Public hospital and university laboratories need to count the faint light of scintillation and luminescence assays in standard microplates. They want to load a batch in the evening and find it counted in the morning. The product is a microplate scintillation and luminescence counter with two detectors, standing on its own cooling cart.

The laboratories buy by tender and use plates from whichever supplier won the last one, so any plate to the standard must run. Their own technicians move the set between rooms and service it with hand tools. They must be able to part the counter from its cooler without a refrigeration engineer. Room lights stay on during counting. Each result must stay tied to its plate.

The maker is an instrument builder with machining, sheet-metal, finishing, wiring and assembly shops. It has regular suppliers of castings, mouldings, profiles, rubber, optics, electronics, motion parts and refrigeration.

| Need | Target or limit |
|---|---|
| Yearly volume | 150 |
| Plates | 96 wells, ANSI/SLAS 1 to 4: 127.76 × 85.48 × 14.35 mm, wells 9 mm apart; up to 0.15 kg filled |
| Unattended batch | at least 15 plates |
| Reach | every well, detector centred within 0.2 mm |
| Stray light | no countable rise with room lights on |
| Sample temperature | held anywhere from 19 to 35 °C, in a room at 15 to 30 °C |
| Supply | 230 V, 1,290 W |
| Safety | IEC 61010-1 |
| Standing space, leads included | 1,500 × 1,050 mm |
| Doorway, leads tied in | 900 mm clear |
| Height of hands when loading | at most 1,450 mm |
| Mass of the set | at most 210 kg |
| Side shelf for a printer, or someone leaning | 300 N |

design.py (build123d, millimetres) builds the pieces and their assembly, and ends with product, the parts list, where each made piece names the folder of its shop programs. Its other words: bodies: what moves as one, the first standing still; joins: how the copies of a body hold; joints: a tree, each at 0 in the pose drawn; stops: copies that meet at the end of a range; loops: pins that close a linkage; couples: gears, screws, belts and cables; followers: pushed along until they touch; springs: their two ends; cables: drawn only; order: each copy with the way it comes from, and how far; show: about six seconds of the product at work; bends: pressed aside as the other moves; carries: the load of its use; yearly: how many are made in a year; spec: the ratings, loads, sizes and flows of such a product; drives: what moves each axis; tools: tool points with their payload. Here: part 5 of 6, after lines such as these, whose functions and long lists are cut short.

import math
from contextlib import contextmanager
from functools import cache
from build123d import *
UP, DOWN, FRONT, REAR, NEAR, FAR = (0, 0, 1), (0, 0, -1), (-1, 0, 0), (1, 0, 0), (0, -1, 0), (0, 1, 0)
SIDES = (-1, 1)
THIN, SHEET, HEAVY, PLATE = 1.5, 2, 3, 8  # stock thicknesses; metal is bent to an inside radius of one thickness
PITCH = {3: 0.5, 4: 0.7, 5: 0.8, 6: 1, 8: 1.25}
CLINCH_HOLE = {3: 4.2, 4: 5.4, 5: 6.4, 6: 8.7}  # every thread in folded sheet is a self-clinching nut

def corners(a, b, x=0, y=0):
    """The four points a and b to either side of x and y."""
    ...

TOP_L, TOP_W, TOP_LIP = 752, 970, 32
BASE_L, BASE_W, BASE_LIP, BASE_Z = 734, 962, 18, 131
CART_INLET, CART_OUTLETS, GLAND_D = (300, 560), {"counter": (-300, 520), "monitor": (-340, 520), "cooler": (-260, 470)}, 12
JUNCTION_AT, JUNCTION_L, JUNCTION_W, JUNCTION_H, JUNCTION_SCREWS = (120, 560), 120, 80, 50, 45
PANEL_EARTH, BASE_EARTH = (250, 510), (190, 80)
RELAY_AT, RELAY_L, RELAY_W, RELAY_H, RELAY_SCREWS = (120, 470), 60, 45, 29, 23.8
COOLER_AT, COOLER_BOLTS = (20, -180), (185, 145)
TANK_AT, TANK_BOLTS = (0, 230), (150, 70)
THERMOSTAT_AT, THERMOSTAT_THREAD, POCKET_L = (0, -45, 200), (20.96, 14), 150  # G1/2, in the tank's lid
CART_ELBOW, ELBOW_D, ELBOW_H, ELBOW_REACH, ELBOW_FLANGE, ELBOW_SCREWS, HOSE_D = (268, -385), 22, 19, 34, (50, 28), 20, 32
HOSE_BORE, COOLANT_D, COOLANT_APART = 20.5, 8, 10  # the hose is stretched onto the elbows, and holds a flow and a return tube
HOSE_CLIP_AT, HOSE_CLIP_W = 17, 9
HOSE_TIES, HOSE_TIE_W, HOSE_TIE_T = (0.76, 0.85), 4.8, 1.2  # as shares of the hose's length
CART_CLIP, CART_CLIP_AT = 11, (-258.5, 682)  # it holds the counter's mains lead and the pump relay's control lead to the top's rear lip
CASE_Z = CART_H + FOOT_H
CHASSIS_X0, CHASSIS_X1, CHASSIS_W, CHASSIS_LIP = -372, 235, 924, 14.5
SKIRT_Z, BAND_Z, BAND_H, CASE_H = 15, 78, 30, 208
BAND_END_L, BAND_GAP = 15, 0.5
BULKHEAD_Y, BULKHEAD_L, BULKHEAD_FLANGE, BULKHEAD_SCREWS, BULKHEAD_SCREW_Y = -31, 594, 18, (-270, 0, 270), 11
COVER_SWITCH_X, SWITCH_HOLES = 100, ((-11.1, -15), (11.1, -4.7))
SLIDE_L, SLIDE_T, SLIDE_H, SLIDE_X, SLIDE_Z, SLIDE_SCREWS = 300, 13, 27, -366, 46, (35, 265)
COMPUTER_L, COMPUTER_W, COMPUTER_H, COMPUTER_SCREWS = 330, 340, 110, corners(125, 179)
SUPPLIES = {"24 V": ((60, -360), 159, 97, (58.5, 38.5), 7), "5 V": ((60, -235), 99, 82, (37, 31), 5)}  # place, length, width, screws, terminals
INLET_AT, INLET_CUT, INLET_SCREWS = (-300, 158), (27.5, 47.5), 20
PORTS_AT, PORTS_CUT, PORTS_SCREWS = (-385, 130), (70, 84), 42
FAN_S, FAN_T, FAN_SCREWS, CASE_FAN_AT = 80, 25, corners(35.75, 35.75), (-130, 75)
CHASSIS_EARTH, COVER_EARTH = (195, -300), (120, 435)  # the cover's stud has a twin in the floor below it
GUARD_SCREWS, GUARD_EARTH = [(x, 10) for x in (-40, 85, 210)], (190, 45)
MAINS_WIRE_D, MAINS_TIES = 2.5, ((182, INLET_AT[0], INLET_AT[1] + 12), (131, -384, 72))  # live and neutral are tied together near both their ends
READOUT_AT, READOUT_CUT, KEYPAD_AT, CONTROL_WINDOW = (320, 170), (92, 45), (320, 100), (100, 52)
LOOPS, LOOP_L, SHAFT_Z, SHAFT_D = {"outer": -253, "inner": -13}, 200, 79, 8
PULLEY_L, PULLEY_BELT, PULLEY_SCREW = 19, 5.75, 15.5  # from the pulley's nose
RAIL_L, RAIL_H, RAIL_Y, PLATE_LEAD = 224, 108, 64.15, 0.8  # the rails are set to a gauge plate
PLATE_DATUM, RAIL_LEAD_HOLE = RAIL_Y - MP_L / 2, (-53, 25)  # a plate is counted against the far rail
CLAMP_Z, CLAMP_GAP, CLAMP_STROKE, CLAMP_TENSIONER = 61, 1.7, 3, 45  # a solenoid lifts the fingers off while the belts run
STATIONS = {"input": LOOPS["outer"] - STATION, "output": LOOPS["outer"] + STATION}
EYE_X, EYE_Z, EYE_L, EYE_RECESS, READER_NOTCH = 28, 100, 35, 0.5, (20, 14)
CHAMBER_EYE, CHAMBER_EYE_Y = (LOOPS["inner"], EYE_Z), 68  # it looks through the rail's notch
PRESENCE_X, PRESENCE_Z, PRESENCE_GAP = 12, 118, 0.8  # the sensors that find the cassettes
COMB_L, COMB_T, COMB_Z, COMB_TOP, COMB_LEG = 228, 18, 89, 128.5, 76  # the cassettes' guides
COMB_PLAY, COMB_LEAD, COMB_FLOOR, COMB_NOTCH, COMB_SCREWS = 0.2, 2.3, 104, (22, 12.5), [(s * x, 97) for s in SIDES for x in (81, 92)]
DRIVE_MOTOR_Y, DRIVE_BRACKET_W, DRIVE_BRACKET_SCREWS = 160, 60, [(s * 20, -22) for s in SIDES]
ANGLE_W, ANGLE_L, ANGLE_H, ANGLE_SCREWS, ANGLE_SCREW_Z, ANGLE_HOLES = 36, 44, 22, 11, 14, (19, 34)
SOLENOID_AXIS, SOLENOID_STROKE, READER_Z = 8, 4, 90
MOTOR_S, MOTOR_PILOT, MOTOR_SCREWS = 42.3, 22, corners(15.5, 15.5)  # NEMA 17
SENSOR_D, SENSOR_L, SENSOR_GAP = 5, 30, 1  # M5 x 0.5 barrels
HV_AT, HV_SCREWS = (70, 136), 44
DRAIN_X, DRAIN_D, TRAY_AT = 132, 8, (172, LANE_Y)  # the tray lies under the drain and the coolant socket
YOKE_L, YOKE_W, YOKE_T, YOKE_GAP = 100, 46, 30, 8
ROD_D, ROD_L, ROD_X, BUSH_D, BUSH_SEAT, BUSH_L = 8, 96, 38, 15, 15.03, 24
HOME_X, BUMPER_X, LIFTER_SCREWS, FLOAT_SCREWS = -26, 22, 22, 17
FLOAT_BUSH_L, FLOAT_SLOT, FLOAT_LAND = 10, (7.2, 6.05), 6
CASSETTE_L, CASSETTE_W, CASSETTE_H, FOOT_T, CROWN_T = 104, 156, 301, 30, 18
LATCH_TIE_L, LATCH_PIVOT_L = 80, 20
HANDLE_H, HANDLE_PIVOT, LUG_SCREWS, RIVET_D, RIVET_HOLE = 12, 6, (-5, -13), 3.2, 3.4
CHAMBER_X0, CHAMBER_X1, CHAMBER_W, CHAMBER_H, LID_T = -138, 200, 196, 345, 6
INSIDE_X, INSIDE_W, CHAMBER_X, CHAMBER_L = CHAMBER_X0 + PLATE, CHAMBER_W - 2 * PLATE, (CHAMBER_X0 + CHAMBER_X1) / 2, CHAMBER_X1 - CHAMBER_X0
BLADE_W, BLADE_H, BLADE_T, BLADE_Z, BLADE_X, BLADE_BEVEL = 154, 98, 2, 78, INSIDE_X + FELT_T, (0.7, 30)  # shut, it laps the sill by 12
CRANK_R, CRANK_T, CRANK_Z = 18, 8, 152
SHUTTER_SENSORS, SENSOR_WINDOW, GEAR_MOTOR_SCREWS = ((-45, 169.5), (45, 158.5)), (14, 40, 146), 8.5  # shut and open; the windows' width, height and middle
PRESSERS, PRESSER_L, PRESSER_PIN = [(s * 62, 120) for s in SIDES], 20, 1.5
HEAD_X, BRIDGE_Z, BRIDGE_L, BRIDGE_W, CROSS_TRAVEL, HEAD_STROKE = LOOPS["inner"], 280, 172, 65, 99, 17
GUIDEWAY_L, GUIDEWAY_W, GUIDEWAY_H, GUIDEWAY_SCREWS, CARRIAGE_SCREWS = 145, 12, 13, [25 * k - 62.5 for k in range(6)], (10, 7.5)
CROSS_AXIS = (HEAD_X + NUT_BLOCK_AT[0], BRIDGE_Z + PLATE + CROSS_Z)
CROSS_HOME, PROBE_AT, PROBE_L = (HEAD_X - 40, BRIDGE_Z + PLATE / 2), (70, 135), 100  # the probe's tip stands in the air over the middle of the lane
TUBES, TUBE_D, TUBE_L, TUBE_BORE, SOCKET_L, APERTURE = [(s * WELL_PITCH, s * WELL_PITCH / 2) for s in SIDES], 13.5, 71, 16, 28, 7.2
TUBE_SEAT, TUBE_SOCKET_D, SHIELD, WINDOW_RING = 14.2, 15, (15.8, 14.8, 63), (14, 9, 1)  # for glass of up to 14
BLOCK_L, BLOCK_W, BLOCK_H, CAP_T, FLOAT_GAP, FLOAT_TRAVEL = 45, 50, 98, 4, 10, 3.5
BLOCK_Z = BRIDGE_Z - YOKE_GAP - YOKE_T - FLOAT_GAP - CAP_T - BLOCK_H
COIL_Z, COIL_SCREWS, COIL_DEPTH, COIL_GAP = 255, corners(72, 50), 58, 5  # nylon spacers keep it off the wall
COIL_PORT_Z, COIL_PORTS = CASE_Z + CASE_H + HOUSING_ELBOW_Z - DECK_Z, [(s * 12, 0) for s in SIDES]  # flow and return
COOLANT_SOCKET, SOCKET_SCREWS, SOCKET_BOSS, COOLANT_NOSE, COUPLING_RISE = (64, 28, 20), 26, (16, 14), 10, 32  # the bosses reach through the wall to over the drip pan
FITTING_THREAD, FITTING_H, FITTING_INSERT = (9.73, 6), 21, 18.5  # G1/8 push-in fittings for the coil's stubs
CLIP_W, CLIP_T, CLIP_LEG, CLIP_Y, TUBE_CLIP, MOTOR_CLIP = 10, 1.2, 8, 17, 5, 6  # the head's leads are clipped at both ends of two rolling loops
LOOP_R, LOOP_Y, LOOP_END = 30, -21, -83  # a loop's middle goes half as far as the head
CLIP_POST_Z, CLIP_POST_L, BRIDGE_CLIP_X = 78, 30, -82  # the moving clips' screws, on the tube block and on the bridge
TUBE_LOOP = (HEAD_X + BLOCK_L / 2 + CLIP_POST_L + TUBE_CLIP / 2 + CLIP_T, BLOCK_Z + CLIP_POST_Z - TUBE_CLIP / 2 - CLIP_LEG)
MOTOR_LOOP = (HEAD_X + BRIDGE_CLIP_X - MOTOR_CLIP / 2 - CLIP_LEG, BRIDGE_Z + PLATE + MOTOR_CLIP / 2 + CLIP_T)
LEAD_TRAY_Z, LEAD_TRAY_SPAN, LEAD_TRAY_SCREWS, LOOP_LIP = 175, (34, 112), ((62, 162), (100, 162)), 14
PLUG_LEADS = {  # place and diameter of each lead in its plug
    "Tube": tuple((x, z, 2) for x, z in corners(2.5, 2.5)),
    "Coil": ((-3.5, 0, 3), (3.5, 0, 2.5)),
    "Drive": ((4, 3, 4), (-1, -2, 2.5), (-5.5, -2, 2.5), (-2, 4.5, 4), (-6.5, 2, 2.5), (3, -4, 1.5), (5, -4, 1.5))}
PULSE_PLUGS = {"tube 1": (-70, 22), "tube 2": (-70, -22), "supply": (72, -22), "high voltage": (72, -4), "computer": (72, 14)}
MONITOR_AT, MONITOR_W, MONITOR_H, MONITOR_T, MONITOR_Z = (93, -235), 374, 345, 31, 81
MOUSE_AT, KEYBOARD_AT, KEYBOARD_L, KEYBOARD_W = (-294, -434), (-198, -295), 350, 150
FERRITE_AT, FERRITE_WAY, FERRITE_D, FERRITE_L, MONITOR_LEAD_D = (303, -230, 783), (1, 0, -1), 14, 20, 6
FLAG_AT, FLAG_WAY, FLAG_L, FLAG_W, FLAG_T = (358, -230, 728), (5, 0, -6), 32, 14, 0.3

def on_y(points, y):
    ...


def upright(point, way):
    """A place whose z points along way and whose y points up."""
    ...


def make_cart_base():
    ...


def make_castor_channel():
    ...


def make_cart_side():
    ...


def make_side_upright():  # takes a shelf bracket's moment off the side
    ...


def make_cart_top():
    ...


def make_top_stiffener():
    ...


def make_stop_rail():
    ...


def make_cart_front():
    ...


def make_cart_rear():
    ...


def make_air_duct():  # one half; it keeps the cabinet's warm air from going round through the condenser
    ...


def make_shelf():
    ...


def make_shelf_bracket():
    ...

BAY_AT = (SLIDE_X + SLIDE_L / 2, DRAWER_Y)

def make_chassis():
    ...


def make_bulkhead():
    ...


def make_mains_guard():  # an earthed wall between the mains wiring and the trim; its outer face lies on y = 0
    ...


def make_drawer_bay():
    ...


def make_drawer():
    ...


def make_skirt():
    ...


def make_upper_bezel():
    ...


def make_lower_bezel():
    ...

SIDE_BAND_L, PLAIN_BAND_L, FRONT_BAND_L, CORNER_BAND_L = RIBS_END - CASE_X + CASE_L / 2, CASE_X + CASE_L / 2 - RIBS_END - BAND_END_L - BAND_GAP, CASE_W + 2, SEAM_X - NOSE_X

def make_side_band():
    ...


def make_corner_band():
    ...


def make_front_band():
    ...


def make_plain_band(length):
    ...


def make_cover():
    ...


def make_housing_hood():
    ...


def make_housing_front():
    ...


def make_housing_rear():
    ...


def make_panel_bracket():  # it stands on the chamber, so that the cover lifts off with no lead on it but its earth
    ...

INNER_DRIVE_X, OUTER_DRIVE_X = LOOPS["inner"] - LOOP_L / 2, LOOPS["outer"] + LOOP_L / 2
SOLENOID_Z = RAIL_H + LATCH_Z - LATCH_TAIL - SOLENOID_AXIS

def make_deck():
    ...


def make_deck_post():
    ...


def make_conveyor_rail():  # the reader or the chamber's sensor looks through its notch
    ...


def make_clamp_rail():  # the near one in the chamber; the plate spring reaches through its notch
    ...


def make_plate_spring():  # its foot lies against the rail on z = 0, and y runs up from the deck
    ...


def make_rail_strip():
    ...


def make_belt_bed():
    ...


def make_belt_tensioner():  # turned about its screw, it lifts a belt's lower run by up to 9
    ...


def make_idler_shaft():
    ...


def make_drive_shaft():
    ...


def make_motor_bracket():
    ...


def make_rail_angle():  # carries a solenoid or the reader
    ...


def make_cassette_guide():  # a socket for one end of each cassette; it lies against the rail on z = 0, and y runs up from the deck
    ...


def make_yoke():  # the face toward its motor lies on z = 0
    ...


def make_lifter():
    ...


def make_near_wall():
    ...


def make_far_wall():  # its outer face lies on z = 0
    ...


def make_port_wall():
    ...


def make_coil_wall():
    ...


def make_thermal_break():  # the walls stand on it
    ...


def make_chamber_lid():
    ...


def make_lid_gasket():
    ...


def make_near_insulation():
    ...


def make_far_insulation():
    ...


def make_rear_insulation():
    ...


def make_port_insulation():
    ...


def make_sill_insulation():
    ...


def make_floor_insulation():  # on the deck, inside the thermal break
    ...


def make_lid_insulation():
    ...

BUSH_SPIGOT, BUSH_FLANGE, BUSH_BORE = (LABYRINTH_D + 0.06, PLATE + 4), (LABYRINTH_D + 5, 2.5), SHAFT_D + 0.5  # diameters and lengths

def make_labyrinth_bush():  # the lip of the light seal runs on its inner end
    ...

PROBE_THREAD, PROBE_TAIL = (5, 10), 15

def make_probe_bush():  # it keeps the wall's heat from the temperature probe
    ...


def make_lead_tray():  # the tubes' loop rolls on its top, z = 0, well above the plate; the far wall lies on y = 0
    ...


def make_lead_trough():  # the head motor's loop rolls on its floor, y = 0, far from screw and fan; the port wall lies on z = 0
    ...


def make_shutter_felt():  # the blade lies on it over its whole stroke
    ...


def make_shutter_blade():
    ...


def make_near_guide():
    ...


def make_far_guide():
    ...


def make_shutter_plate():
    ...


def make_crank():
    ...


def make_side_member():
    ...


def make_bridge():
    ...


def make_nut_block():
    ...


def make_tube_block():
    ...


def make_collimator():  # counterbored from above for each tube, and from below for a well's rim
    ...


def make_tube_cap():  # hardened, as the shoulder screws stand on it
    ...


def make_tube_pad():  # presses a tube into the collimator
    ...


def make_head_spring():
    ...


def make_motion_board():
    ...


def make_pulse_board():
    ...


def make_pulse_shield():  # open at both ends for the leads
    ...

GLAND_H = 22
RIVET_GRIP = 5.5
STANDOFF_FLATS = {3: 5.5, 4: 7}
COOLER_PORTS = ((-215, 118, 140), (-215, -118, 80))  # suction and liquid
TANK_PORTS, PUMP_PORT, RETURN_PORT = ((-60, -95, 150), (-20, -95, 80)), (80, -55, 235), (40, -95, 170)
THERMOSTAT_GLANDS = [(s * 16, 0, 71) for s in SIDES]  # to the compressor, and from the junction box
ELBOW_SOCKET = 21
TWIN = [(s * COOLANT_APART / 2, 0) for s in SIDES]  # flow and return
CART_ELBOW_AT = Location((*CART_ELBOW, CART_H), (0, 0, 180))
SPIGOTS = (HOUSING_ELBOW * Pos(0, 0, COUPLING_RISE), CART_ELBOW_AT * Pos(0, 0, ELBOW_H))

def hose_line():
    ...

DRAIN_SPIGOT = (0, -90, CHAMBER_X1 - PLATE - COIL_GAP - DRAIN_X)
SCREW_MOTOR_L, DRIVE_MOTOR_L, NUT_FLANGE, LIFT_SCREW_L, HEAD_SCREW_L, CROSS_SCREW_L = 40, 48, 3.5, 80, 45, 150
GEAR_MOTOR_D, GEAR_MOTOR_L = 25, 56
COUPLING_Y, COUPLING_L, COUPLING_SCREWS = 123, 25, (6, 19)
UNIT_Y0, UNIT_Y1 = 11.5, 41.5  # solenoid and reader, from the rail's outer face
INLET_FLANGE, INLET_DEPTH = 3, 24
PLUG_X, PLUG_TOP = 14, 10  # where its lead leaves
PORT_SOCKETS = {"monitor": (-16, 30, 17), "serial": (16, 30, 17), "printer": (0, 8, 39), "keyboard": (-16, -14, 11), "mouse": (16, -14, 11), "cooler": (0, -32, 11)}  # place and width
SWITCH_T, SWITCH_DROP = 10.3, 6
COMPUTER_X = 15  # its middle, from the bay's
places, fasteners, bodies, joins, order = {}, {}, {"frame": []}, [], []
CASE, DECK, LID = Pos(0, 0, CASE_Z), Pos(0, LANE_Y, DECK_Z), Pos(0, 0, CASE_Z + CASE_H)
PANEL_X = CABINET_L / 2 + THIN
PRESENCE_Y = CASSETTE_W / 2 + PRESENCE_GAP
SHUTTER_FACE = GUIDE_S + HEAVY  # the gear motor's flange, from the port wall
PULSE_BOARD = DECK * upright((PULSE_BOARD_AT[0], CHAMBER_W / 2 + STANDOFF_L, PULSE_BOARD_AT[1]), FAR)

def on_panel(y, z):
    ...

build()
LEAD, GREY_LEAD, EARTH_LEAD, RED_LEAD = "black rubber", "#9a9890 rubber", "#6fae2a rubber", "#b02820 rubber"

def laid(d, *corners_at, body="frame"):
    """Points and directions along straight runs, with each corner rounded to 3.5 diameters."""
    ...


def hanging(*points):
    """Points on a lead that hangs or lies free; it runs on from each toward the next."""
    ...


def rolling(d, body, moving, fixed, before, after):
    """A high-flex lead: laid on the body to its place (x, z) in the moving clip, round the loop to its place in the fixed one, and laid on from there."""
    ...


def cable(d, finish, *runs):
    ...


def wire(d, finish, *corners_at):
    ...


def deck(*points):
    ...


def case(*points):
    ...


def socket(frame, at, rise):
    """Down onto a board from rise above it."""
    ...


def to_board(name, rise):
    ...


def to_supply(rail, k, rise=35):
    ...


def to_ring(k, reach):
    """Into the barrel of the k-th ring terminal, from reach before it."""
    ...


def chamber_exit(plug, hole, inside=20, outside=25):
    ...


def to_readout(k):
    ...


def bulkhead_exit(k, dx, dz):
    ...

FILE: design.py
def wire_deck():
    plug, back = MOTOR_S / 2 + 5, SCREW_MOTOR_L - 6
    for k, (station, x) in enumerate(STATIONS.items()):
        wire(4, LEAD, *deck((x, plug, -PLATE - back), (x, 90, -PLATE - back)), *to_board(f"{station} lift", 24))
        end = YOKE_GAP - SENSOR_GAP - SENSOR_L
        wire(2.5, GREY_LEAD, *deck((x, HOME_X, end), (x, HOME_X, -60), (x + 10, 170, -60), (x + 10, 215, -5)), *to_board(f"{station} home", 60))
        eye, end = LOOPS["outer"] + SIDES[k] * EYE_X, RAIL_Y + EYE_RECESS + EYE_L
        wire(2.5, GREY_LEAD, *deck((eye, end, EYE_Z), (eye, 230, EYE_Z)), *to_board(f"{station} eye", 80))
        x = LOOPS["outer"] + SIDES[k] * PRESENCE_X
        wire(2.5, GREY_LEAD, *deck((x, -PRESENCE_Y - SENSOR_L, PRESENCE_Z), (x, -128, PRESENCE_Z), (x, -128, -22), (x, 190, -22)), *to_board(f"{station} cassette", 50))
    y = DRIVE_MOTOR_Y + DRIVE_MOTOR_L - 6
    wire(4, LEAD, *deck((INNER_DRIVE_X + plug, y, SHAFT_Z), (-60, y, SHAFT_Z), (-60, y, 20)), *to_board("conveyor", 50))
    x, y, z = STATIONS["input"] - 8, RAIL_Y + PLATE + 26, SOLENOID_Z + 2
    wire(4, RED_LEAD, *deck((x, y, z), (x - 20, y, z), (x - 20, 200, 60)), *to_board("latches", 50))
    wire(4, RED_LEAD, *deck((x, -y, z), (x - 20, -y, z), (x - 20, -128, 60), (x - 20, -128, -27), (-253, -60, -27), (-253, 200, -27)), *to_board("latches", 40))
    wire(3, GREY_LEAD, *deck((LOOPS["outer"], RAIL_Y + PLATE + UNIT_Y1, READER_Z + 11), (LOOPS["outer"], 250, READER_Z + 11)), *to_board("reader", 100))
    wire(3, RED_LEAD, *deck((HV_AT[0] - HV_SCREWS + 7, HV_AT[1], 14), (0, HV_AT[1], 14), (-40, 240, 14)), *to_board("high voltage", 75))
    x, z = CROSS_AXIS
    wire(4, LEAD, *deck((x + plug, CHAMBER_W / 2 + back, z), (85, CHAMBER_W / 2 + back, z), (85, 175, 250), (85, 185, 80)), *to_board("cross", 90))
    end = INSIDE_W / 2 - YOKE_GAP + SENSOR_GAP + SENSOR_L
    wire(2.5, GREY_LEAD, *deck((CROSS_HOME[0], end, CROSS_HOME[1]), (CROSS_HOME[0], 165, CROSS_HOME[1]), (-40, 240, 110)), *to_board("cross home", 120))


def wire_head():
    (x, z), (a, b) = MOTOR_LOOP, (MOTOR_LOOP[0] - 1.1, MOTOR_LOOP[0] + 1.9)
    plug, top, low = HEAD_X - MOTOR_S / 2 - 5, BRIDGE_Z + PLATE + SCREW_MOTOR_L - 6, z - 2 * LOOP_R
    cable(4, LEAD, rolling(4, "cross", (a, z), (a, low), deck((plug, 0, top), (plug - 15, 0, top), (x + 26, 36, z + 8), (a, 36, z)),
                           [*deck((a, 54, low)), *chamber_exit("Drive", 3, 26, 20), *deck((-66, 250, 120)), *to_board("head lift", 80)]))
    home, end = HEAD_X + HOME_X, BRIDGE_Z - YOKE_GAP + SENSOR_GAP + SENSOR_L
    cable(2.5, GREY_LEAD, rolling(2.5, "cross", (b, z), (b, low), deck((home, 0, end), (home, 0, end + 10), (home - 16, 8, end + 10), (x + 26, 31, z + 4), (b, 31, z)),
                                  [*deck((b, 46, low)), *chamber_exit("Drive", 4, 34, 20), *deck((-86, 250, 115)), *to_board("head home", 110)]))
    (x, z), low = TUBE_LOOP, LEAD_TRAY_Z + TUBE_CLIP / 2 + CLIP_T
    for k, (dx, y) in enumerate(TUBES):
        slot, out, side = HEAD_X + dx, BLOCK_W / 2 + 9.5 - 2 * k, -SIDES[k]
        ends = (socket(PULSE_BOARD, PULSE_PLUGS[f"tube {k + 1}"], 11), deck((HV_AT[0] + 15 + 14 * k, HV_AT[1], 60), (HV_AT[0] + 15 + 14 * k, HV_AT[1], 24)))
        for j, (finish, last) in enumerate(zip(("#b08850 rubber", RED_LEAD), ends)):
            start, moving, fixed = BLOCK_Z + BLOCK_H - 11 + 4 * j, (x + side, z + SIDES[j]), (x + 2 * LOOP_R - side, low + SIDES[j])
            cable(2, finish, rolling(2, "head float", moving, fixed, deck((slot, y + TUBE_SOCKET_D / 2, start), (slot, out, start), (moving[0], out, moving[1])),
                                     [*deck(*on_y([fixed], CLIP_Y + 12)), *chamber_exit("Tube", 2 * j + 1 - k, 15, 32.6), *last]))


def wire_chamber():
    end = BLADE_X + BLADE_T + SENSOR_GAP + SENSOR_L
    rear = INSIDE_X + SHUTTER_FACE + GEAR_MOTOR_L
    wire(4, RED_LEAD, *deck((rear, 0, CRANK_Z), (rear + 14, 0, CRANK_Z), (rear + 14, 35, 140)), *chamber_exit("Drive", 0), *deck((-70, 235, 115)), *to_board("shutter", 140))
    (y1, z1), (y2, z2) = SHUTTER_SENSORS
    wire(2.5, GREY_LEAD, *deck((end, y1, z1), (end + 16, y1, z1), (end + 18, y1 + 25, 126)), *chamber_exit("Drive", 1), *deck((-75, 235, 110)), *to_board("shutter shut", 130))
    wire(2.5, GREY_LEAD, *deck((end, y2, z2), (end + 16, y2, z2), (end + 18, y2, 126)), *chamber_exit("Drive", 2), *deck((-80, 235, 110)), *to_board("shutter open", 135))
    x, z = CHAMBER_EYE
    wire(2.5, GREY_LEAD, *deck((x, CHAMBER_EYE_Y + EYE_L, z), (x, 235, z)), *to_board("chamber eye", 125))
    wire(DRAIN_D, LEAD, *deck((DRAIN_X, 0, COIL_Z + DRAIN_SPIGOT[1]), (DRAIN_X, 0, 125), (DRAIN_X + 33, 0, 85), (DRAIN_X, 0, 45), (DRAIN_X, 0, -72)))  # the bend keeps light out
    x, y, z = LOOPS["inner"] + RAIL_LEAD_HOLE[0], 26 - RAIL_Y, CLAMP_Z - SOLENOID_AXIS + 2
    for k, (s, finish) in enumerate(zip(SIDES, (RED_LEAD, LEAD))):  # the clamp solenoid's two leads
        wire(1.5, finish, *deck((HEAD_X - 8, y + s, z), (HEAD_X - 30, y + s, z), (x + s, y + 30, RAIL_LEAD_HOLE[1]), (x + s, INSIDE_W / 2 - 9, RAIL_LEAD_HOLE[1])), *chamber_exit("Drive", 5 + k, 9),
             *[Vector(p) + Vector(s, 0, 0) for p in (*deck((-60, 235, 105)), *to_board("plate clamp", 120))])
    x = CHAMBER_X1 - PLATE - COIL_GAP - COIL_DEPTH
    wire(2.5, RED_LEAD, *deck((x - 10, FAN_S / 2, COIL_Z), (x - 10, 58, COIL_Z), (x - 16, 58, 290)), *chamber_exit("Coil", 1, 18, 60), *deck((100, 215, 310)), *to_readout(4))
    wire(3, RED_LEAD, *deck((x, 55, 225), (x - 28, 55, 225), (x - 28, 55, 285)), *chamber_exit("Coil", 0, 18, 70), *deck((85, 215, 295)), *to_readout(3))
    end = CHAMBER_W / 2 + BUSH_FLANGE[1] + PROBE_TAIL
    wire(2.5, GREY_LEAD, *deck((PROBE_AT[0], end, PROBE_AT[1]), (PROBE_AT[0], 230, PROBE_AT[1])), *to_readout(2))
    wire(4, RED_LEAD, *to_readout(0)[::-1], *deck((-60, 260, 100)), *to_board("readout", 120))
    wire(4, GREY_LEAD, *[tuple((on_panel(*KEYPAD_AT) * Pos(0, 0, -z)).position) for z in (6, 60)], *deck((-100, 270, 110)), *to_board("keypad", 110))
    last = socket(PULSE_BOARD, PULSE_PLUGS["high voltage"], 15)
    wire(4, GREY_LEAD, *deck((HV_AT[0] - HV_SCREWS + 7, HV_AT[1] + 12, 14), (8, HV_AT[1] + 12, 14), (-8, 162, 110), (-118, 158, 145)), (-120, *last[0][1:]), *last)


def wire_case():
    x, (y, z), rear = CHASSIS_X1 - INLET_DEPTH, INLET_AT, BAY_AT[0] + COMPUTER_X + COMPUTER_L / 2
    for k, finish in enumerate(("#6b4226 rubber", "#2a58b0 rubber")):
        first, last = (Vector(tie) + Vector(*way) * SIDES[k] * MAINS_WIRE_D / 2 for tie, way in zip(MAINS_TIES, (UP, FRONT)))
        pair = [first + Vector(8, 0, 0), first - Vector(20, 0, 0), last + Vector(0, 0, 20), last - Vector(0, 0, 6)]
        wire(MAINS_WIRE_D, finish, *case((x, y + 8 * k - 4, z + 12), (x - 7, y + 8 * k - 4, z + 12), *pair), *to_supply("24 V", k, 33))
        wire(2.5, finish, *to_supply("24 V", k, 25 + 4 * k)[::-1], *to_supply("5 V", k, 25 + 4 * k))
    wire(2.5, EARTH_LEAD, *case((x, y, z - 12), (x - 30, y, z - 12), (CHASSIS_EARTH[0], y + 50, 40)), *to_ring(2, 33))
    wire(2.5, EARTH_LEAD, *case((x, y - 4, z - 12), (x - 21, y - 4, z - 12), (GUARD_EARTH[0], y - 25, 95)), *to_ring(4, 25))
    wire(2.5, EARTH_LEAD, *to_ring(3, 40)[::-1], *case((-10, COVER_EARTH[1] + 12, 70), (190, COVER_EARTH[1] + 12, 110), (50, COVER_EARTH[1], 170)), *to_ring(5, 40))  # slack enough to lift the cover and undo it
    for rail in SUPPLIES:
        wire(2.5, EARTH_LEAD, *case((x, y + 4, z - 12), (x - 45, y + 4, z - 12)), *to_supply(rail, 2, 60))
    wire(6, LEAD, *case((x, y - 5, z), (100, y - 5, z), (20, y - 50, z), (rear, y - 50, z)))
    wire(5, RED_LEAD, *to_supply("24 V", 5, 45)[::-1], *case((165, -200, 55)), *bulkhead_exit(1, -4, 0), *case((150, 200, 45), (100, 340, 45)), *to_board("supply", 35))
    x, z = COVER_SWITCH_X - 21.9, CASE_H - THIN - SWITCH_DROP - 12
    wire(4, RED_LEAD, *case((x, BULKHEAD_Y - SWITCH_T / 2, z), (x - 25, BULKHEAD_Y - SWITCH_T / 2, z), (x - 25, -75, 165)), *bulkhead_exit(2, 0, 0), *case((222, -9, 150), (222, 20, 55), (215, 340, 55)), *to_board("cover switch", 45))
    wire(4, RED_LEAD, *case((CHASSIS_X1 - 15, CASE_FAN_AT[0] + FAN_S / 2, CASE_FAN_AT[1]), (CHASSIS_X1 - 15, -72, CASE_FAN_AT[1])), *bulkhead_exit(1, 4, 2), *case((140, 260, 53), (60, 370, 65)), *to_board("fan", 58))
    wire(4, GREY_LEAD, *case((rear, -200, 110), (20, -200, 110)), *bulkhead_exit(0, -4, 0), *case((10, 300, 45)), *to_board("computer", 35))
    riser = [(-20, 180, -24), (-20, 180, 100), (-128, 150, 160)]
    for k, (name, start) in enumerate((("supply", to_supply("5 V", 4)[::-1]), ("computer", case((rear, -220, 120), (35, -220, 120))))):
        last = socket(PULSE_BOARD, PULSE_PLUGS[name], 15)
        wire(4, (RED_LEAD, GREY_LEAD)[k], *start, *bulkhead_exit(0, 3, 4 - 8 * k), *deck(*[(x - 6 * k, y, z) for x, y, z in riser]), (-128 - 6 * k, *last[0][1:]), *last)
    (a, b, _), (y, z) = PORT_SOCKETS["cooler"], PORTS_AT
    wire(4, LEAD, *to_readout(1)[::-1], *deck((20, 255, 110)), *case((170, 370, 38)), *bulkhead_exit(1, 0, -5.5)[::-1], *case((185, -110, 130), (185, y + a, z + b), (CHASSIS_X1 - 12, y + a, z + b)))
    wire(8, GREY_LEAD, *case((rear, -385, 120), (100, -385, 120), (CHASSIS_X1 - 60, *PORTS_AT), (CHASSIS_X1 - 12, *PORTS_AT)))


def junction(dy, dz, reach):
    """Into the junction box's lid, from reach before it."""
    return [(PANEL_X - THIN - JUNCTION_H - k, JUNCTION_AT[0] + dy, JUNCTION_AT[1] + dz) for k in (reach, 0)]


def from_gland(d, name, depth, dz):
    """Through a gland of the cart's rear panel, and along it into the junction box's side."""
    (y, z), (box_y, box_z), x = CART_OUTLETS[name], JUNCTION_AT, PANEL_X - depth
    return laid(d, (PANEL_X + GLAND_H + 10, y, z), (x, y, z), (x, -100, box_z + dz), (x, box_y - JUNCTION_L / 2, box_z + dz))


def to_relay(dy, dz, reach):
    return [(PANEL_X - THIN - RELAY_H - k, RELAY_AT[0] + dy, RELAY_AT[1] + dz) for k in (reach, 0)]


def coolant_lines(tank):
    """Flow and return, side by side from the tank to the elbow and on through the hose."""
    line, across = hose_line(), [at.x_axis.direction for at in SPIGOTS]
    for (x, _), port in zip(TWIN, (PUMP_PORT, RETURN_PORT)):
        start, end = tank + Vector(port), (CART_ELBOW_AT * Pos(x, 0, -ELBOW_SOCKET + 10)).position
        wire(COOLANT_D, LEAD, start, (start.X, 60, start.Z), (150 - 3 * x, -100, 480), (end.X, end.Y, 560), end)
        run = []
        for t in [k / 24 for k in range(25)]:
            way, turned = line % t, across[0] * max(0, 1 - 3 * t) + across[1] * min(1, 3 * t)
            run.append(["frame", [round(v, 2) for v in line @ t + (turned - way * turned.dot(way)).normalized() * x], [round(v, 3) for v in way]])
        cable(COOLANT_D, LEAD, run)


def wire_cart():
    floor, (y, z), x = BASE_Z + SHEET, CART_INLET, PANEL_X - INLET_DEPTH
    cooler, tank = Vector(*COOLER_AT, floor), Vector(*TANK_AT, floor)
    for d, start, end in zip((9.5, 6.4), COOLER_PORTS, TANK_PORTS):
        start, end = cooler + Vector(start), tank + Vector(end)
        wire(d, "copper", start, start + Vector(-50, 0, 0), (start.X - 50, 50, end.Z), (end.X, 50, end.Z), end)
    coolant_lines(tank)
    starter = cooler + Vector(-131, 0, 176)
    wire(7, LEAD, (x, y, z + 5), (x - 60, y, z + 5), *junction(45, 5, 33))
    load, feed = (tank + Vector(THERMOSTAT_AT) + Vector(gland) for gland in THERMOSTAT_GLANDS)
    wire(7, LEAD, *junction(-30, 15, 60)[::-1], feed + Vector(0, 0, 150), feed)  # the compressor's live goes through the thermostat's contact
    wire(7, LEAD, load, load + Vector(0, 0, 60), starter + Vector(0, 0, 130), starter)
    wire(5, LEAD, *[cooler + Vector(p) for p in ((-131, -20, 176), (-131, -20, 240), (75, -20, 240), (75, 0, 178))])  # on to the condenser's fan
    wire(6, LEAD, *junction(20, -20, 45)[::-1], *to_relay(24, 13, 66))
    wire(6, LEAD, *to_relay(24, -13, 110)[::-1], tank + Vector(PUMP_PORT[0], 0, 420), tank + Vector(PUMP_PORT[0], 0, 330))
    wire(2.5, EARTH_LEAD, (x, y - 6, z - 12), (x - 25, y - 6, z - 12), (x - 10, y - 10, PANEL_EARTH[1]), *to_ring(1, 23))
    wire(2.5, EARTH_LEAD, *junction(-40, -25, 40)[::-1], *to_ring(0, 40))
    plug = CASE * upright((CHASSIS_X1, *INLET_AT), REAR)
    clip_x, clip_y = TOP_L / 2 + CART_CLIP / 2 + CLIP_T, CART_CLIP_AT[0] - CART_CLIP / 2 - CLIP_LEG
    mains, control = [(clip_x, clip_y + dy, 672) for dy in (-2.1, 3.3)]  # where the two leads leave their clip
    cable(6.5, LEAD, hanging(*[tuple((plug * Pos(0, PLUG_TOP + k, PLUG_X)).position) for k in (0, 6)])[:1],
          hanging((252, -300, 890), (272, -300, 913), (312, -300, 930), (348, -300, 884), (367, -292, 824), (379, -279, 764), (*mains[:2], 716))[1:-1],
          laid(6.5, (*mains[:2], 716), mains),
          hanging(mains, (389, -279, 602), (427, -294, 562), (423, -300, 533), (PANEL_X + GLAND_H + 10, *CART_OUTLETS["counter"]))[1:-1],
          from_gland(6.5, "counter", 35, -15))
    y, z = CART_OUTLETS["cooler"]
    cable(4, LEAD, hanging(*port("cooler", 0, 18), (274, -378, 778), (288, -352, 742), (304, -330, 720), (318, -300, 713), (336, -278, 711), (360, control[1], 711))[:-1],
          laid(4, (360, control[1], 711), (*control[:2], 711), control),
          hanging(control, (388, -265, 580), (422, -261, 512), (418, -260, 480), (PANEL_X + GLAND_H + 10, y, z))[1:-1],
          laid(4, (PANEL_X + GLAND_H + 10, y, z), (PANEL_X - 55, y, z), *to_relay(-24, 13, 25)))


def port(name, *reaches):
    a, b, _ = PORT_SOCKETS[name]
    return [(CHASSIS_X1 + 7 + reach, PORTS_AT[0] + a, CASE_Z + PORTS_AT[1] + b) for reach in reaches]

def wire_desk():
    top = CASE_Z + CASE_H
    cable(3.5, GREY_LEAD, hanging((MOUSE_AT[0] + 62, MOUSE_AT[1], top + 10), (-218, -446, 927), (-206, -468, 923), (-194, -476, 906), (-137, -475, 860), (-77, -475, 803), (14, -476, 738), (90, -492, 699), (193, -510, 678), (321, -500, 673), (356, -497, 669), (376, -492, 645),
                                  (388, -490, 560), (384, -490, 420), (378, -490, 290), (403, -492, 180), (394, -495, 160), (372, -494, 190), (343, -492, 257), (352, -492, 371), (346, -492, 459), (366, -492, 560), (359, -494, 660),
                                  (317, -489, 703), (270, -455, 749), (250, -432, 760), (252, -400, 780), (272, -372, 808), *port("mouse", 22, 0)))
    cable(3.5, LEAD, hanging((-170, KEYBOARD_AT[1] + KEYBOARD_W / 2, top + 10), (-166, -195, 932), (-140, -175, 950), (-100, -170, 955), (-60, -165, 935), (-20, -150, 923), (20, -128, 922), (50, -121, 922), (90, -121, 922), (125, -110, 928), (160, -102, 950), (190, -100, 955), (222, -100, 932), (244, -102, 922), (250, -135, 912), (266, -200, 905),
                             (290, -320, 885), (296, -380, 858), *port("keyboard", 26, 0)))
    back = (MONITOR_AT[0] + 45, MONITOR_AT[1] + 60, top + MONITOR_Z + 70)
    cable(6, LEAD, hanging(back, (back[0] + 4, back[1], back[2] - 45), (175, -172, 975), (212, -170, 954), (240, -172, 943), (252, -185, 922), (255, -220, 902), (262, -300, 884), (284, -385, 884), (288, -399, 868), *port("monitor", 22, 0)))
    back = (MONITOR_AT[0] + 45, MONITOR_AT[1] + 90, top + MONITOR_Z + 70)
    ferrite = [Vector(FERRITE_AT) + Vector(FERRITE_WAY).normalized() * s * FERRITE_L for s in SIDES]
    flag = [Vector(FLAG_AT) + Vector(FLAG_WAY).normalized() * s * (FLAG_L / 2 + 2) for s in SIDES]
    cable(MONITOR_LEAD_D, LEAD, hanging(back, (back[0] + 4, back[1], back[2] - 50), (178, -122, 972), (215, -112, 945), (243, -112, 928), (256, -150, 890), (264, -215, 832), ferrite[0])[:-1], laid(MONITOR_LEAD_D, *ferrite),
          laid(MONITOR_LEAD_D, *flag), hanging(flag[1], (383, -231, 697), (396, -250, 655), (418, -310, 570), (422, -340, 530), (400, -340, 520))[1:-1], from_gland(MONITOR_LEAD_D, "monitor", 44, 10))


for harness in (wire_deck, wire_head, wire_chamber, wire_case, wire_cart, wire_desk):
    harness()


# ---- What each piece is
CREAM, CART_CREAM, WARM_GREY, HOUSING_GREY, NIGHT = "#ece6d8 paint", "#efecda paint", "#b5b0a8 paint", "#a9a6a0 paint", "#1c1c28 paint"
STEEL, GALVANISED, ALLOY, SHEET_ALLOY, STAINLESS = "steel DC01", "galvanised steel DX51D", "aluminium 6061-T6", "aluminium 5052-H32", "stainless steel 304"
BLACK, ANODISED = "#17171c paint", "#17171c anodised"
MADE = [
    (STEEL, CART_CREAM, "Cart base", "Castor channel", "Cart side", "Side upright", "Cart top", "Top stiffener", "Cart front", "Cart rear", "Air duct", "Shelf", "Shelf bracket"),
    ("mild steel S235", CART_CREAM, "Stop rail"),
    (STEEL, NIGHT, "Chassis"),
    (GALVANISED, "zinc steel", "Bulkhead", "Mains guard", "Drawer bay", "Motor bracket", "Rail angle"),
    (STEEL, WARM_GREY, "Drawer", "Skirt", "Lower bezel"),
    (STEEL, CREAM, "Upper bezel", "Cover"),
    (STEEL, HOUSING_GREY, "Housing hood", "Housing front", "Housing rear", "Panel bracket"),
    ("aluminium 6063-T6", NIGHT, "Side band", "Corner band", "Front band", "Plain band", "Band end"),
    (ALLOY, ANODISED, "Deck", "Conveyor rail", "Clamp rail", "Cassette foot", "Cassette crown", "Near wall", "Far wall", "Port wall", "Coil wall", "Chamber lid", "Side member", "Bridge", "Tube block", "Shutter blade", "Shutter plate"),
    (ALLOY, "aluminium", "Yoke", "Lifter", "Nut block", "Crank"),
    (SHEET_ALLOY, ANODISED, "Handle", "Handle lug", "Lead tray", "Lead trough"),
    (SHEET_ALLOY, "aluminium", "Pulse shield"),
    ("stainless steel 303", "stainless steel", "Idler shaft", "Drive shaft", "Deck post"),  # the posts pass little heat
    ("stainless steel 420", "stainless steel", "Tube cap"),
    ("free-cutting steel 11SMnPb30", "blackened steel", "Cassette rod"),
    (STAINLESS, "stainless steel", "Pawl"),
    (STEEL, BLACK, "Stack weight"),
    ("brass C360", "white paint", "Collimator"),
    ("acetal (POM)", "black plastic", "Belt bed", "Near guide", "Far guide", "Labyrinth bush", "Probe bush", "Cassette guide", "Belt tensioner", "Thermal break", "Rail strip"),
    ("PC", "#2a2d30 clear", "Surround"),
    ("foam", "black rubber", "Lid gasket", "Near insulation", "Far insulation", "Rear insulation", "Lid insulation", "Port insulation", "Sill insulation", "Floor insulation", "Tube pad"),
    ("felt", "black felt", "Shutter felt"),
    ("spring steel", "steel", "Head spring"),
    ("stainless spring steel 301", "stainless steel", "Latch spring", "Plate spring"),
    ("FR4", "green", "Motion board", "Pulse board"),
]


def unit(name, material, finish, grams, threads=(), **more):
    return {"bought": name, "material": material, "finish": finish, "grams": grams, **({"threads": list(threads)} if threads else {}), **more}


def thread(d, start, end, male=False, pitch=None):
    return {"male": male, "d": d, "pitch": pitch or PITCH[d], "from": list(start), "to": list(end)}


def taps(d, points, z0, z1):
    return [thread(d, (x, y, z0), (x, y, z1)) for x, y in points]


def screw_stepper(piece, lead, length):
    name = f"lead screw stepper motor NEMA 17 x {SCREW_MOTOR_L}, 1.8 deg, 1.5 A, Tr8 x {lead}, {length} long"
    return {f"{piece} motor": unit(name, "laminated steel", "black paint", 274, taps(3, MOTOR_SCREWS, 0, -4.5)),
            f"{piece} screw": unit(name, STAINLESS, "rolled steel", round(0.35 * length), [thread(8, (0, 0, 3), (0, 0, length), True, 2)]),
            f"{piece} nut": unit(name, "brass", "brass", 14, [thread(8, (0, 0, -10), (0, 0, 5), pitch=2)])}


def barrel(name, length):
    return unit(name, STAINLESS, "stainless steel", length / 8, [thread(SENSOR_D, (0, 0, 0), (0, 0, length), True, 0.5)])


def standoff(m, length, grams):
    name = f"brass spacer M{m} x {length}, stud {2 * m} long, {STANDOFF_FLATS[m]} across flats"
    return unit(name, "brass", "brass", grams, [thread(m, (0, 0, -1.5 * PITCH[m]), (0, 0, -2 * m), True), thread(m, (0, 0, length), (0, 0, length - 2 * m))])


def inlet_module(amps):
    return unit(f"mains inlet module IEC 60320 C14 with two-pole switch, line filter and {amps} A slow fuse", "PA6", "black plastic", 40)


CASTOR = "swivel castor with side brake, 100 x 38 polyurethane, plate 100 x 85, 150 kg"
COOLER = "air-cooled condensing unit for a water chiller, R134a, 230 V 650 W, with fan and overload cut-out"
DRIVE_MOTOR = "stepper motor NEMA 17 x 48, 1.8 deg, 1.5 A, 0.5 N m, D shaft 5 x 24"
GEAR_MOTOR = "gear motor 25 mm, 24 V, 0.3 A, 170:1, 35 rpm, 0.35 N m, D shaft 4 x 12"
PROFILE_RAIL = "profile rail and carriage miniature 12, standard, 145 long, 2.84 kN"
DRAWER_SLIDE = "ball-bearing drawer slide 27 x 300, 210 travel, with stops and hold-in detent, 15 kg"
SOLENOID = "push solenoid 24 V 6 W, 4 mm stroke, with return spring"
MONITOR = "flat monitor 17 inch on a stand with torque hinge, VGA, 230 V 25 W"
BOUGHT = {
    **{f"Bolt M8x{length}": {"bought": f"ISO4017 M8x{length}"} for length in (16, 20)},
    **{f"Lock nut M{m}": {"bought": f"ISO10511 M{m}"} for m in (4, 8)},
    "Nut M3": {"bought": "ISO4032 M3"},
    "Cable gland": {"bought": f"GLAND M{GLAND_D}", "finish": "black plastic"},
    "Gland nut": {"bought": f"ISO4035 M{GLAND_D}x1.5"},
    "Sensor nut": {"bought": "ISO4035 M5x0.5"},
    **{f"Clinch nut M{m}": {"bought": f"CLINCH M{m}"} for m in CLINCH_HOLE},
    **{f"Dowel {size}": {"bought": f"ISO2338 {size}"} for size in ("3x10", "3x14", "4x12")},
    "Rivet": {"bought": f"RIVET {RIVET_D}x{RIVET_GRIP}", "finish": "stainless steel"},
    "Bumper": {"bought": "FOOT 10x8"},
    "Bearing outer ring": {"bought": "BEARING 688"},
    "Bearing inner ring": {"bought": "BEARING 688"},
    "Latch tie": unit(f"ground rod 3 h6 x {LATCH_TIE_L}", STAINLESS, "ground steel", 4.4),
    "Latch pivot": unit(f"hardened dowel pin 3 m6 x {LATCH_PIVOT_L}, steel, ISO 8734", "hardened steel, 60 HRC", "ground steel", 1.11),
    "Float bush": unit(f"wrapped composite bush 6 x 8 x {FLOAT_BUSH_L}", "mild steel strip with sintered bronze and PTFE lining", "tin-plated steel", 1.65),
    "Spring plunger": unit(f"spring plunger M4 x {PRESSER_L}, acetal pin, light spring 2 to 4 N, stroke 2", STAINLESS, "blackened steel", 1.4, [thread(4, (0, 0, PRESSER_PIN), (0, 0, PRESSER_PIN + PRESSER_L), True)]),
    "Light seal": unit("V-ring seal for an 8 shaft, 12 x 4.5 fitted, NBR, black", "rubber NBR", "black rubber", 0.2),
    "Coil spacer": unit(f"round spacer M4 x {COIL_GAP}, bore 4.3, outside 8, nylon", "PA6", "black plastic", 0.2),
    "Guide rod": unit(f"hardened linear shaft {ROD_D} h6 x {ROD_L}", "bearing steel", "ground steel", 38),
    "Ball bush": unit("linear ball bush 8 x 15 x 24, standard, 274 N", "bearing steel", "ground steel", 16),
    "Stop collar": unit("split clamp collar 8 x 16 x 8, with its screw", "steel", "blackened steel", 9),
    "Shoulder screw": unit("shoulder screw 6 x 40, M5, ISO 7379, 12.9", "alloy steel 12.9", "blackened steel", 12.6, [thread(5, (0, 0, -2.4), (0, 0, -9.5), True)]),
    "Standoff M3x10": standoff(3, 10, 2),
    "Standoff M3x20": standoff(3, 20, 4),
    "Standoff M4x30": standoff(4, CLIP_POST_L, 11),
    **{f"Lead clip {d}": unit(f"nylon P-clip {d} mm, {CLIP_W} wide, M4, black", "PA6", "black plastic", 0.6, flexible=True) for d in (TUBE_CLIP, MOTOR_CLIP, CART_CLIP)},
    "Grommet": unit("rubber grommet for a 25 mm hole, 25 x 19, 2 mm panel", "rubber", "black rubber", 3, flexible=True),
    **{f"{name} feedthrough": unit(f"multi-hole rubber cable plug for a 20 mm hole, 8 mm wall, for leads {', '.join(str(d) for _, _, d in leads)}", "rubber", "black rubber", 4) for name, leads in PLUG_LEADS.items()},
    "Rubber foot": unit("rubber foot 50 x 11 with steel washer, screw hole M6, 68 kg", "rubber", "black rubber", 28),
    "Castor plate": unit(CASTOR, "zinc steel", "zinc steel", 295),
    "Castor fork": unit(CASTOR, "zinc steel", "zinc steel", 300),
    "Castor pedal": unit(CASTOR, "zinc steel", "zinc steel", 65),
    "Castor wheel": unit(CASTOR, "nylon", "black rubber", 300),
    "Condenser": unit(COOLER, "steel", "black paint", 6700),
    "Compressor": unit(COOLER, "steel", "black paint", 9300),
    "Coolant tank": unit("insulated glycol tank 6 l with capillary, evaporator coil and pump 230 V 60 W", STAINLESS, "stainless steel", 9000,
                         [thread(THERMOSTAT_THREAD[0], THERMOSTAT_AT, Vector(THERMOSTAT_AT) - Vector(0, 0, THERMOSTAT_THREAD[1] + 4), pitch=1.814)]),
    "Tank thermostat": unit(f"immersion thermostat for cooling, 230 V 16 A, on at 12 C and off at 8 C, pocket G1/2 x {POCKET_L}, with terminals and two glands", "PC", "grey plastic", 250,
                            [thread(THERMOSTAT_THREAD[0], (0, 0, 0), (0, 0, -THERMOSTAT_THREAD[1]), True, 1.814)]),
    "Hose elbow": unit("twin-port coolant elbow 22, flanged, for two tubes 8", "brass", "nickel", 140),
    "Hose coupling": unit("self-sealing twin coolant coupling, angled plug 22, flanged, for two tubes 8", "brass", "nickel", 140),
    "Coolant socket": unit("self-sealing twin coolant coupling, bulkhead socket 22, with two ports G1/8", "acetal", "black plastic", 45,
                           taps(3, [(s * SOCKET_SCREWS, 0) for s in SIDES], 0, 10) + taps(3, [(s * ELBOW_SCREWS, 0) for s in SIDES], COOLANT_SOCKET[2], COOLANT_SOCKET[2] - 9)
                           + [thread(FITTING_THREAD[0], (x, y, -SOCKET_BOSS[1]), (x, y, FITTING_THREAD[1] + 2 - SOCKET_BOSS[1]), pitch=0.907) for x, y in COIL_PORTS]),
    "Push-in fitting": unit("push-in fitting G1/8, 8 mm tube, straight, 10 bar, EPDM seals for glycol", "brass", "nickel", 17, [thread(FITTING_THREAD[0], (0, 0, 0), (0, 0, -FITTING_THREAD[1]), True, 0.907)]),
    "Hose clip": unit(f"worm-drive hose clip 25 to 40, {HOSE_CLIP_W} wide", STAINLESS, "stainless steel", 14),
    "Pump relay": unit("solid state relay 10 A, 24 to 380 V AC, control 3 to 32 V DC, with terminal cover", "PBT", "white plastic", 105),
    "Hose tie": unit(f"cable tie 140 x {HOSE_TIE_W}", "PA6", "black plastic", 1, flexible=True),
    "Mains tie": unit("cable tie 2.5 x 100, nylon, 80 N", "PA6", "white plastic", 0.2, flexible=True),
    "Ferrite sleeve": unit(f"ferrite sleeve {FERRITE_D} x {FERRITE_L}, moulded on the monitor's lead", "ferrite", "black plastic", 8),
    "Coolant hose": unit("insulated twin coolant hose 32 x 20.5, EPDM", "rubber EPDM", "#17171c rubber", 420, flexible=True),
    "Cooling coil": unit("finned cooling coil with drip pan and heater 24 V 60 W with thermostat and thermal fuse", "aluminium", "black paint", 1400, taps(4, FAN_SCREWS, COIL_DEPTH, COIL_DEPTH - 8)),
    "Drip tray": unit("self-adhesive evaporating tray 110 x 80 x 15", "ABS", "black plastic", 22),
    "Fan": unit("axial fan 80 x 80 x 25, 24 V 2 W, 64 m3/h", "PBT", "black plastic", 85),
    **screw_stepper("Lift", 2, LIFT_SCREW_L),
    **screw_stepper("Head", 2, HEAD_SCREW_L),
    **screw_stepper("Cross", 8, CROSS_SCREW_L),
    "Conveyor motor": unit(DRIVE_MOTOR, "laminated steel", "black paint", 355, taps(3, MOTOR_SCREWS, 0, -4.5)),
    "Conveyor motor shaft": unit(DRIVE_MOTOR, "steel", "ground steel", 4.5),
    "Shutter motor": unit(GEAR_MOTOR, "steel", "zinc steel", 90, taps(3, [(s * GEAR_MOTOR_SCREWS, 0) for s in SIDES], 0, -5)),
    "Shutter motor shaft": unit(GEAR_MOTOR, "steel", "ground steel", 1.7),
    "Shaft coupling": unit("flexible beam coupling 19 x 25, bores 8 and 5, for M4 set screws", "aluminium", "aluminium", 15, [thread(4, (9.5, 0, z), (d / 2, 0, z)) for z, d in zip(COUPLING_SCREWS, (SHAFT_D, 5))]),
    "Pulley": unit("timing pulley T5, 16 teeth, for 10 wide, one flange, bore 8", "aluminium", "aluminium", 15, [thread(4, (9, 0, PULLEY_SCREW), (SHAFT_D / 2, 0, PULLEY_SCREW))]),
    "Conveyor belt": unit("timing belt T5, 10 wide, endless, 480 long, 96 teeth", "polyurethane", "#3a3a38 rubber", 12, flexible=True),
    "Coupling belt": unit("timing belt T5, 10 wide, endless, 160 long, 32 teeth", "polyurethane", "#3a3a38 rubber", 4, flexible=True),
    "Profile rail": unit(PROFILE_RAIL, "bearing steel", "ground steel", 94),
    "Carriage": unit(PROFILE_RAIL, "bearing steel", "ground steel", 34, taps(3, corners(*CARRIAGE_SCREWS), GUIDEWAY_H, GUIDEWAY_H - 3.5)),
    "Slide rail": unit(DRAWER_SLIDE, "zinc steel", "zinc steel", 130, taps(4, [(x, 0) for x in SLIDE_SCREWS], 0, 5.5)),
    "Slide runner": unit(DRAWER_SLIDE, "zinc steel", "zinc steel", 90, taps(4, [(x, 0) for x in SLIDE_SCREWS], SLIDE_T, SLIDE_T - 6)),
    "Solenoid": unit(SOLENOID, "steel", "zinc steel", 32, taps(3, [(0, y) for y in ANGLE_HOLES], 0, 4)),
    "Solenoid plunger": unit(SOLENOID, "steel", "stainless steel", 8),
    "Clamp solenoid": unit(f"{SOLENOID} and long push rod", "steel", "zinc steel", 32, taps(3, [(0, y) for y in ANGLE_HOLES], 0, 4)),
    "Clamp plunger": unit(f"{SOLENOID} and long push rod", "steel", "stainless steel", 9),
    "Bar code reader": unit("fixed-beam bar code reader for moving labels, focus 20 mm, 5 V 1 W, RS-232", "zinc", "black paint", 45, taps(3, [(0, y) for y in ANGLE_HOLES], 0, 4)),
    "Home sensor": barrel("inductive sensor M5 x 0.5, 24 V, NPN, all metals, 1.5 mm, no lamp", SENSOR_L),
    "Plate sensor": barrel("diffuse optical sensor M5 x 0.5, 24 V, NPN", EYE_L),
    "Temperature probe": unit(f"air temperature sensor Pt100, screw-in M5, thin sheath 3 x {PROBE_L}", STAINLESS, "stainless steel", 7, [thread(PROBE_THREAD[0], (0, 0, 0), (0, 0, -PROBE_THREAD[1]), True)]),
    "Photomultiplier": unit("end-window photomultiplier 13.5 mm, bialkali, with divider socket for +1000 V: cathode earthed, anode behind a 2 kV capacitor", "glass", "clear", 26),
    "Tube shield": unit("mu-metal magnetic shield {} x {} x {}".format(*SHIELD), "nickel-iron", "stainless steel", 13),
    "Window ring": unit("silicone washer {} x {} x {}".format(*WINDOW_RING), "silicone", "white rubber", 0.1),
    "High-voltage supply": unit("dual high-voltage power supply module, 24 V in, 2 x +800 to +1200 V 1 mA, each set and read back by 0 to 4 V", "aluminium", "aluminium", 160),
    "Supply 24 V": unit("enclosed power supply 24 V, 150 W, 230 V in", "aluminium", "aluminium", 480, taps(3, corners(*SUPPLIES["24 V"][3]), 0, 3.5)),
    "Supply 5 V": unit("enclosed power supply 5 V, 50 W, 230 V in", "aluminium", "aluminium", 230, taps(3, corners(*SUPPLIES["5 V"][3]), 0, 3.5)),
    "Cart inlet": inlet_module(8),
    "Counter inlet": inlet_module(3.15),
    "Junction box": unit("mains junction box with terminal strip, cord clamps and a 5 A thermal circuit breaker, 230 V", "PC", "grey plastic", 260, taps(4, [(s * JUNCTION_SCREWS, 0) for s in SIDES], 0, 8)),
    "Mains plug": unit("angled mains connector IEC 60320 C13, 10 A, moulded on its lead", "PVC", "black plastic", 20),
    "Port panel": unit("connector panel with VGA, serial, parallel, two PS/2 and a two-pole socket", "zinc steel", "zinc steel", 120),
    "Ring terminal": unit("earth ring terminal M4 for 1.5 mm2", "copper", "brass", 1),
    "Cover switch": unit("snap-action microswitch V3, lever, 10 A 250 V, tabs 4.8", "PBT", "black plastic", 7),
    "Computer": unit("industrial computer 350 MHz with disk, floppy and CD drives, 230 V 150 W", "steel", CREAM, 10000),
    "Temperature readout": unit("snap-in panel temperature controller 96 x 48, 24 V 3 W, heat and cool outputs", "ABS", "black plastic", 195),
    "Keypad": unit("self-adhesive membrane switch, three keys, 5 V", "PET", "#1c1c28 plastic", 8),
    "Lead flag": unit(f"flag label {FLAG_L} long, self-adhesive vinyl, on the monitor's lead", "PVC", "white plastic", 0.5),
    "Monitor": unit(MONITOR, "ABS", "#1e1e2c plastic", 2600),
    "Monitor stand": unit(MONITOR, "ABS", "#191a26 plastic", 1200),
    "Keyboard": unit("compact computer keyboard, 350 long, PS/2", "ABS", "#15151a plastic", 600),
    "Mouse": unit("computer mouse, PS/2", "ABS", "#eadfc8 plastic", 90),
    "Microplate": unit("microplate, 96 wells, ANSI/SLAS 1 to 4, white", "PS", "white plastic", 75),
    "Sample plate": unit("microplate, 96 wells, ANSI/SLAS 1 to 4, black", "PS", "#14141c plastic", 75),
    "Standards carton": unit("carton of calibration standards", "card", "#f2f0f0 paint", 60, prop=True),
    "Disc wallet": unit("wallet of software discs", "PP", "#c8c6cc plastic", 110, prop=True),
    "Software box": unit("open carton of software", "card", "#d2d0cc paint", 250, prop=True),
    "Manual": unit("operating manual", "paper", "#f0f0f0 paint", 600, prop=True),
    "Binder": unit("reference binder", "paper", "#eceae6 paint", 800, prop=True),
}
pieces = {name: {"folder": name.lower().replace(" ", "_"), "material": material, "finish": finish} for material, finish, *names in MADE for name in names}
pieces.update({**BOUGHT, **fasteners})
for name in ("Latch spring", "Plate spring"):
    pieces[name]["flexible"] = True
SENSOR_SEATS = {"Deck": [(x, HOME_X) for x in STATIONS.values()], "Bridge": [(HOME_X, 0)], "Far wall": [CROSS_HOME, CHAMBER_EYE]}
for name, seats in SENSOR_SEATS.items():
    pieces[name]["threads"] = [thread(SENSOR_D, (x, y, 0), (x, y, PLATE), pitch=0.5) for x, y in seats]
pieces["Probe bush"]["threads"] = taps(PROBE_THREAD[0], [(0, 0)], BUSH_FLANGE[1], -BUSH_SPIGOT[1])
pieces["Conveyor rail"]["threads"] = [thread(SENSOR_D, (s * EYE_X, EYE_Z, 0), (s * EYE_X, EYE_Z, -PLATE), pitch=0.5) for s in SIDES]
pieces["Cassette guide"]["threads"] = [thread(SENSOR_D, (s * PRESENCE_X, PRESENCE_Z, RAIL_Y + PLATE - CASSETTE_W / 2 - COMB_PLAY), (s * PRESENCE_X, PRESENCE_Z, -COMB_T), pitch=0.5) for s in SIDES]
pieces["Shutter plate"]["threads"] = [thread(SENSOR_D, (y, z - CRANK_Z, 0), (y, z - CRANK_Z, HEAVY), pitch=0.5) for y, z in SHUTTER_SENSORS]

if __name__ == "__main__":
    assembly = Compound(children=[
        *[at * make_cart_base() for at in places["Cart base"]],  # Cart base
        *[at * make_castor_channel() for at in places["Castor channel"]],  # Castor channel
        *[at * make_cart_side() for at in places["Cart side"]],  # Cart side
        *[at * make_side_upright() for at in places["Side upright"]],  # Side upright
        *[at * make_cart_front() for at in places["Cart front"]],  # Cart front
        *[at * make_cart_rear() for at in places["Cart rear"]],  # Cart rear
        *[at * make_air_duct() for at in places["Air duct"]],  # Air duct
        *[at * make_shelf() for at in places["Shelf"]],  # Shelf
        *[at * make_shelf_bracket() for at in places["Shelf bracket"]],  # Shelf bracket
        *[at * make_cart_top() for at in places["Cart top"]],  # Cart top
        *[at * make_top_stiffener() for at in places["Top stiffener"]],  # Top stiffener
        *[at * make_stop_rail() for at in places["Stop rail"]],  # Stop rail
        *[at * make_chassis() for at in places["Chassis"]],  # Chassis
        *[at * make_deck_post() for at in places["Deck post"]],  # Deck post
        *[at * make_drawer_bay() for at in places["Drawer bay"]],  # Drawer bay
        *[at * make_drawer() for at in places["Drawer"]],  # Drawer
        *[at * make_lower_bezel() for at in places["Lower bezel"]],  # Lower bezel
        *[at * make_upper_bezel() for at in places["Upper bezel"]],  # Upper bezel
        *[at * make_front_band() for at in places["Front band"]],  # Front band
        *[at * make_skirt() for at in places["Skirt"]],  # Skirt
        *[at * make_corner_band() for at in places["Corner band"]],  # Corner band
        *[at * make_side_band() for at in places["Side band"]],  # Side band
        *[at * make_plain_band(PLAIN_BAND_L) for at in places["Plain band"]],  # Plain band
        *[at * make_plain_band(BAND_END_L) for at in places["Band end"]],  # Band end
        *[at * make_bulkhead() for at in places["Bulkhead"]],  # Bulkhead
        *[at * make_mains_guard() for at in places["Mains guard"]],  # Mains guard
        *[at * make_motion_board() for at in places["Motion board"]],  # Motion board
        *[at * make_deck() for at in places["Deck"]],  # Deck
        *[at * make_yoke() for at in places["Yoke"]],  # Yoke
        *[at * make_lifter() for at in places["Lifter"]],  # Lifter
        *[at * make_conveyor_rail() for at in places["Conveyor rail"]],  # Conveyor rail
        *[at * make_clamp_rail() for at in places["Clamp rail"]],  # Clamp rail
        *[at * make_plate_spring() for at in places["Plate spring"]],  # Plate spring
        *[at * make_rail_strip() for at in places["Rail strip"]],  # Rail strip
        *[at * make_thermal_break() for at in places["Thermal break"]],  # Thermal break
        *[at * make_belt_bed() for at in places["Belt bed"]],  # Belt bed
        *[at * make_belt_tensioner() for at in places["Belt tensioner"]],  # Belt tensioner
        *[at * make_idler_shaft() for at in places["Idler shaft"]],  # Idler shaft
        *[at * make_drive_shaft() for at in places["Drive shaft"]],  # Drive shaft
        *[at * make_rail_angle() for at in places["Rail angle"]],  # Rail angle
        *[at * make_cassette_guide() for at in places["Cassette guide"]],  # Cassette guide
        *[at * make_far_wall() for at in places["Far wall"]],  # Far wall
        *[at * make_labyrinth_bush() for at in places["Labyrinth bush"]],  # Labyrinth bush
        *[at * make_probe_bush() for at in places["Probe bush"]],  # Probe bush
        *[at * make_lead_tray() for at in places["Lead tray"]],  # Lead tray
        *[at * make_lead_trough() for at in places["Lead trough"]],  # Lead trough
        *[at * make_motor_bracket() for at in places["Motor bracket"]],  # Motor bracket
        *[at * make_port_wall() for at in places["Port wall"]],  # Port wall
        *[at * make_shutter_felt() for at in places["Shutter felt"]],  # Shutter felt
        *[at * make_shutter_blade() for at in places["Shutter blade"]],  # Shutter blade
        *[at * make_near_guide() for at in places["Near guide"]],  # Near guide
        *[at * make_far_guide() for at in places["Far guide"]],  # Far guide
        *[at * make_shutter_plate() for at in places["Shutter plate"]],  # Shutter plate
        *[at * make_crank() for at in places["Crank"]],  # Crank
        *[at * make_coil_wall() for at in places["Coil wall"]],  # Coil wall
        *[at * make_bridge() for at in places["Bridge"]],  # Bridge
        *[at * make_nut_block() for at in places["Nut block"]],  # Nut block
        *[at * make_head_spring() for at in places["Head spring"]],  # Head spring
        *[at * make_tube_block() for at in places["Tube block"]],  # Tube block
        *[at * make_collimator() for at in places["Collimator"]],  # Collimator
        *[at * make_tube_pad() for at in places["Tube pad"]],  # Tube pad
        *[at * make_tube_cap() for at in places["Tube cap"]],  # Tube cap
        *[at * make_side_member() for at in places["Side member"]],  # Side member
        *[at * make_near_wall() for at in places["Near wall"]],  # Near wall
        *[at * make_lid_gasket() for at in places["Lid gasket"]],  # Lid gasket
        *[at * make_chamber_lid() for at in places["Chamber lid"]],  # Chamber lid
        *[at * make_near_insulation() for at in places["Near insulation"]],  # Near insulation
        *[at * make_far_insulation() for at in places["Far insulation"]],  # Far insulation
        *[at * make_rear_insulation() for at in places["Rear insulation"]],  # Rear insulation
        *[at * make_lid_insulation() for at in places["Lid insulation"]],  # Lid insulation
        *[at * make_port_insulation() for at in places["Port insulation"]],  # Port insulation
        *[at * make_sill_insulation() for at in places["Sill insulation"]],  # Sill insulation
        *[at * make_floor_insulation() for at in places["Floor insulation"]],  # Floor insulation
        *[at * make_pulse_board() for at in places["Pulse board"]],  # Pulse board
        *[at * make_pulse_shield() for at in places["Pulse shield"]],  # Pulse shield
        *[at * make_panel_bracket() for at in places["Panel bracket"]],  # Panel bracket
        *[at * make_cover() for at in places["Cover"]],  # Cover
        *[at * make_housing_hood() for at in places["Housing hood"]],  # Housing hood
        *[at * make_housing_front() for at in places["Housing front"]],  # Housing front
        *[at * make_housing_rear() for at in places["Housing rear"]],  # Housing rear
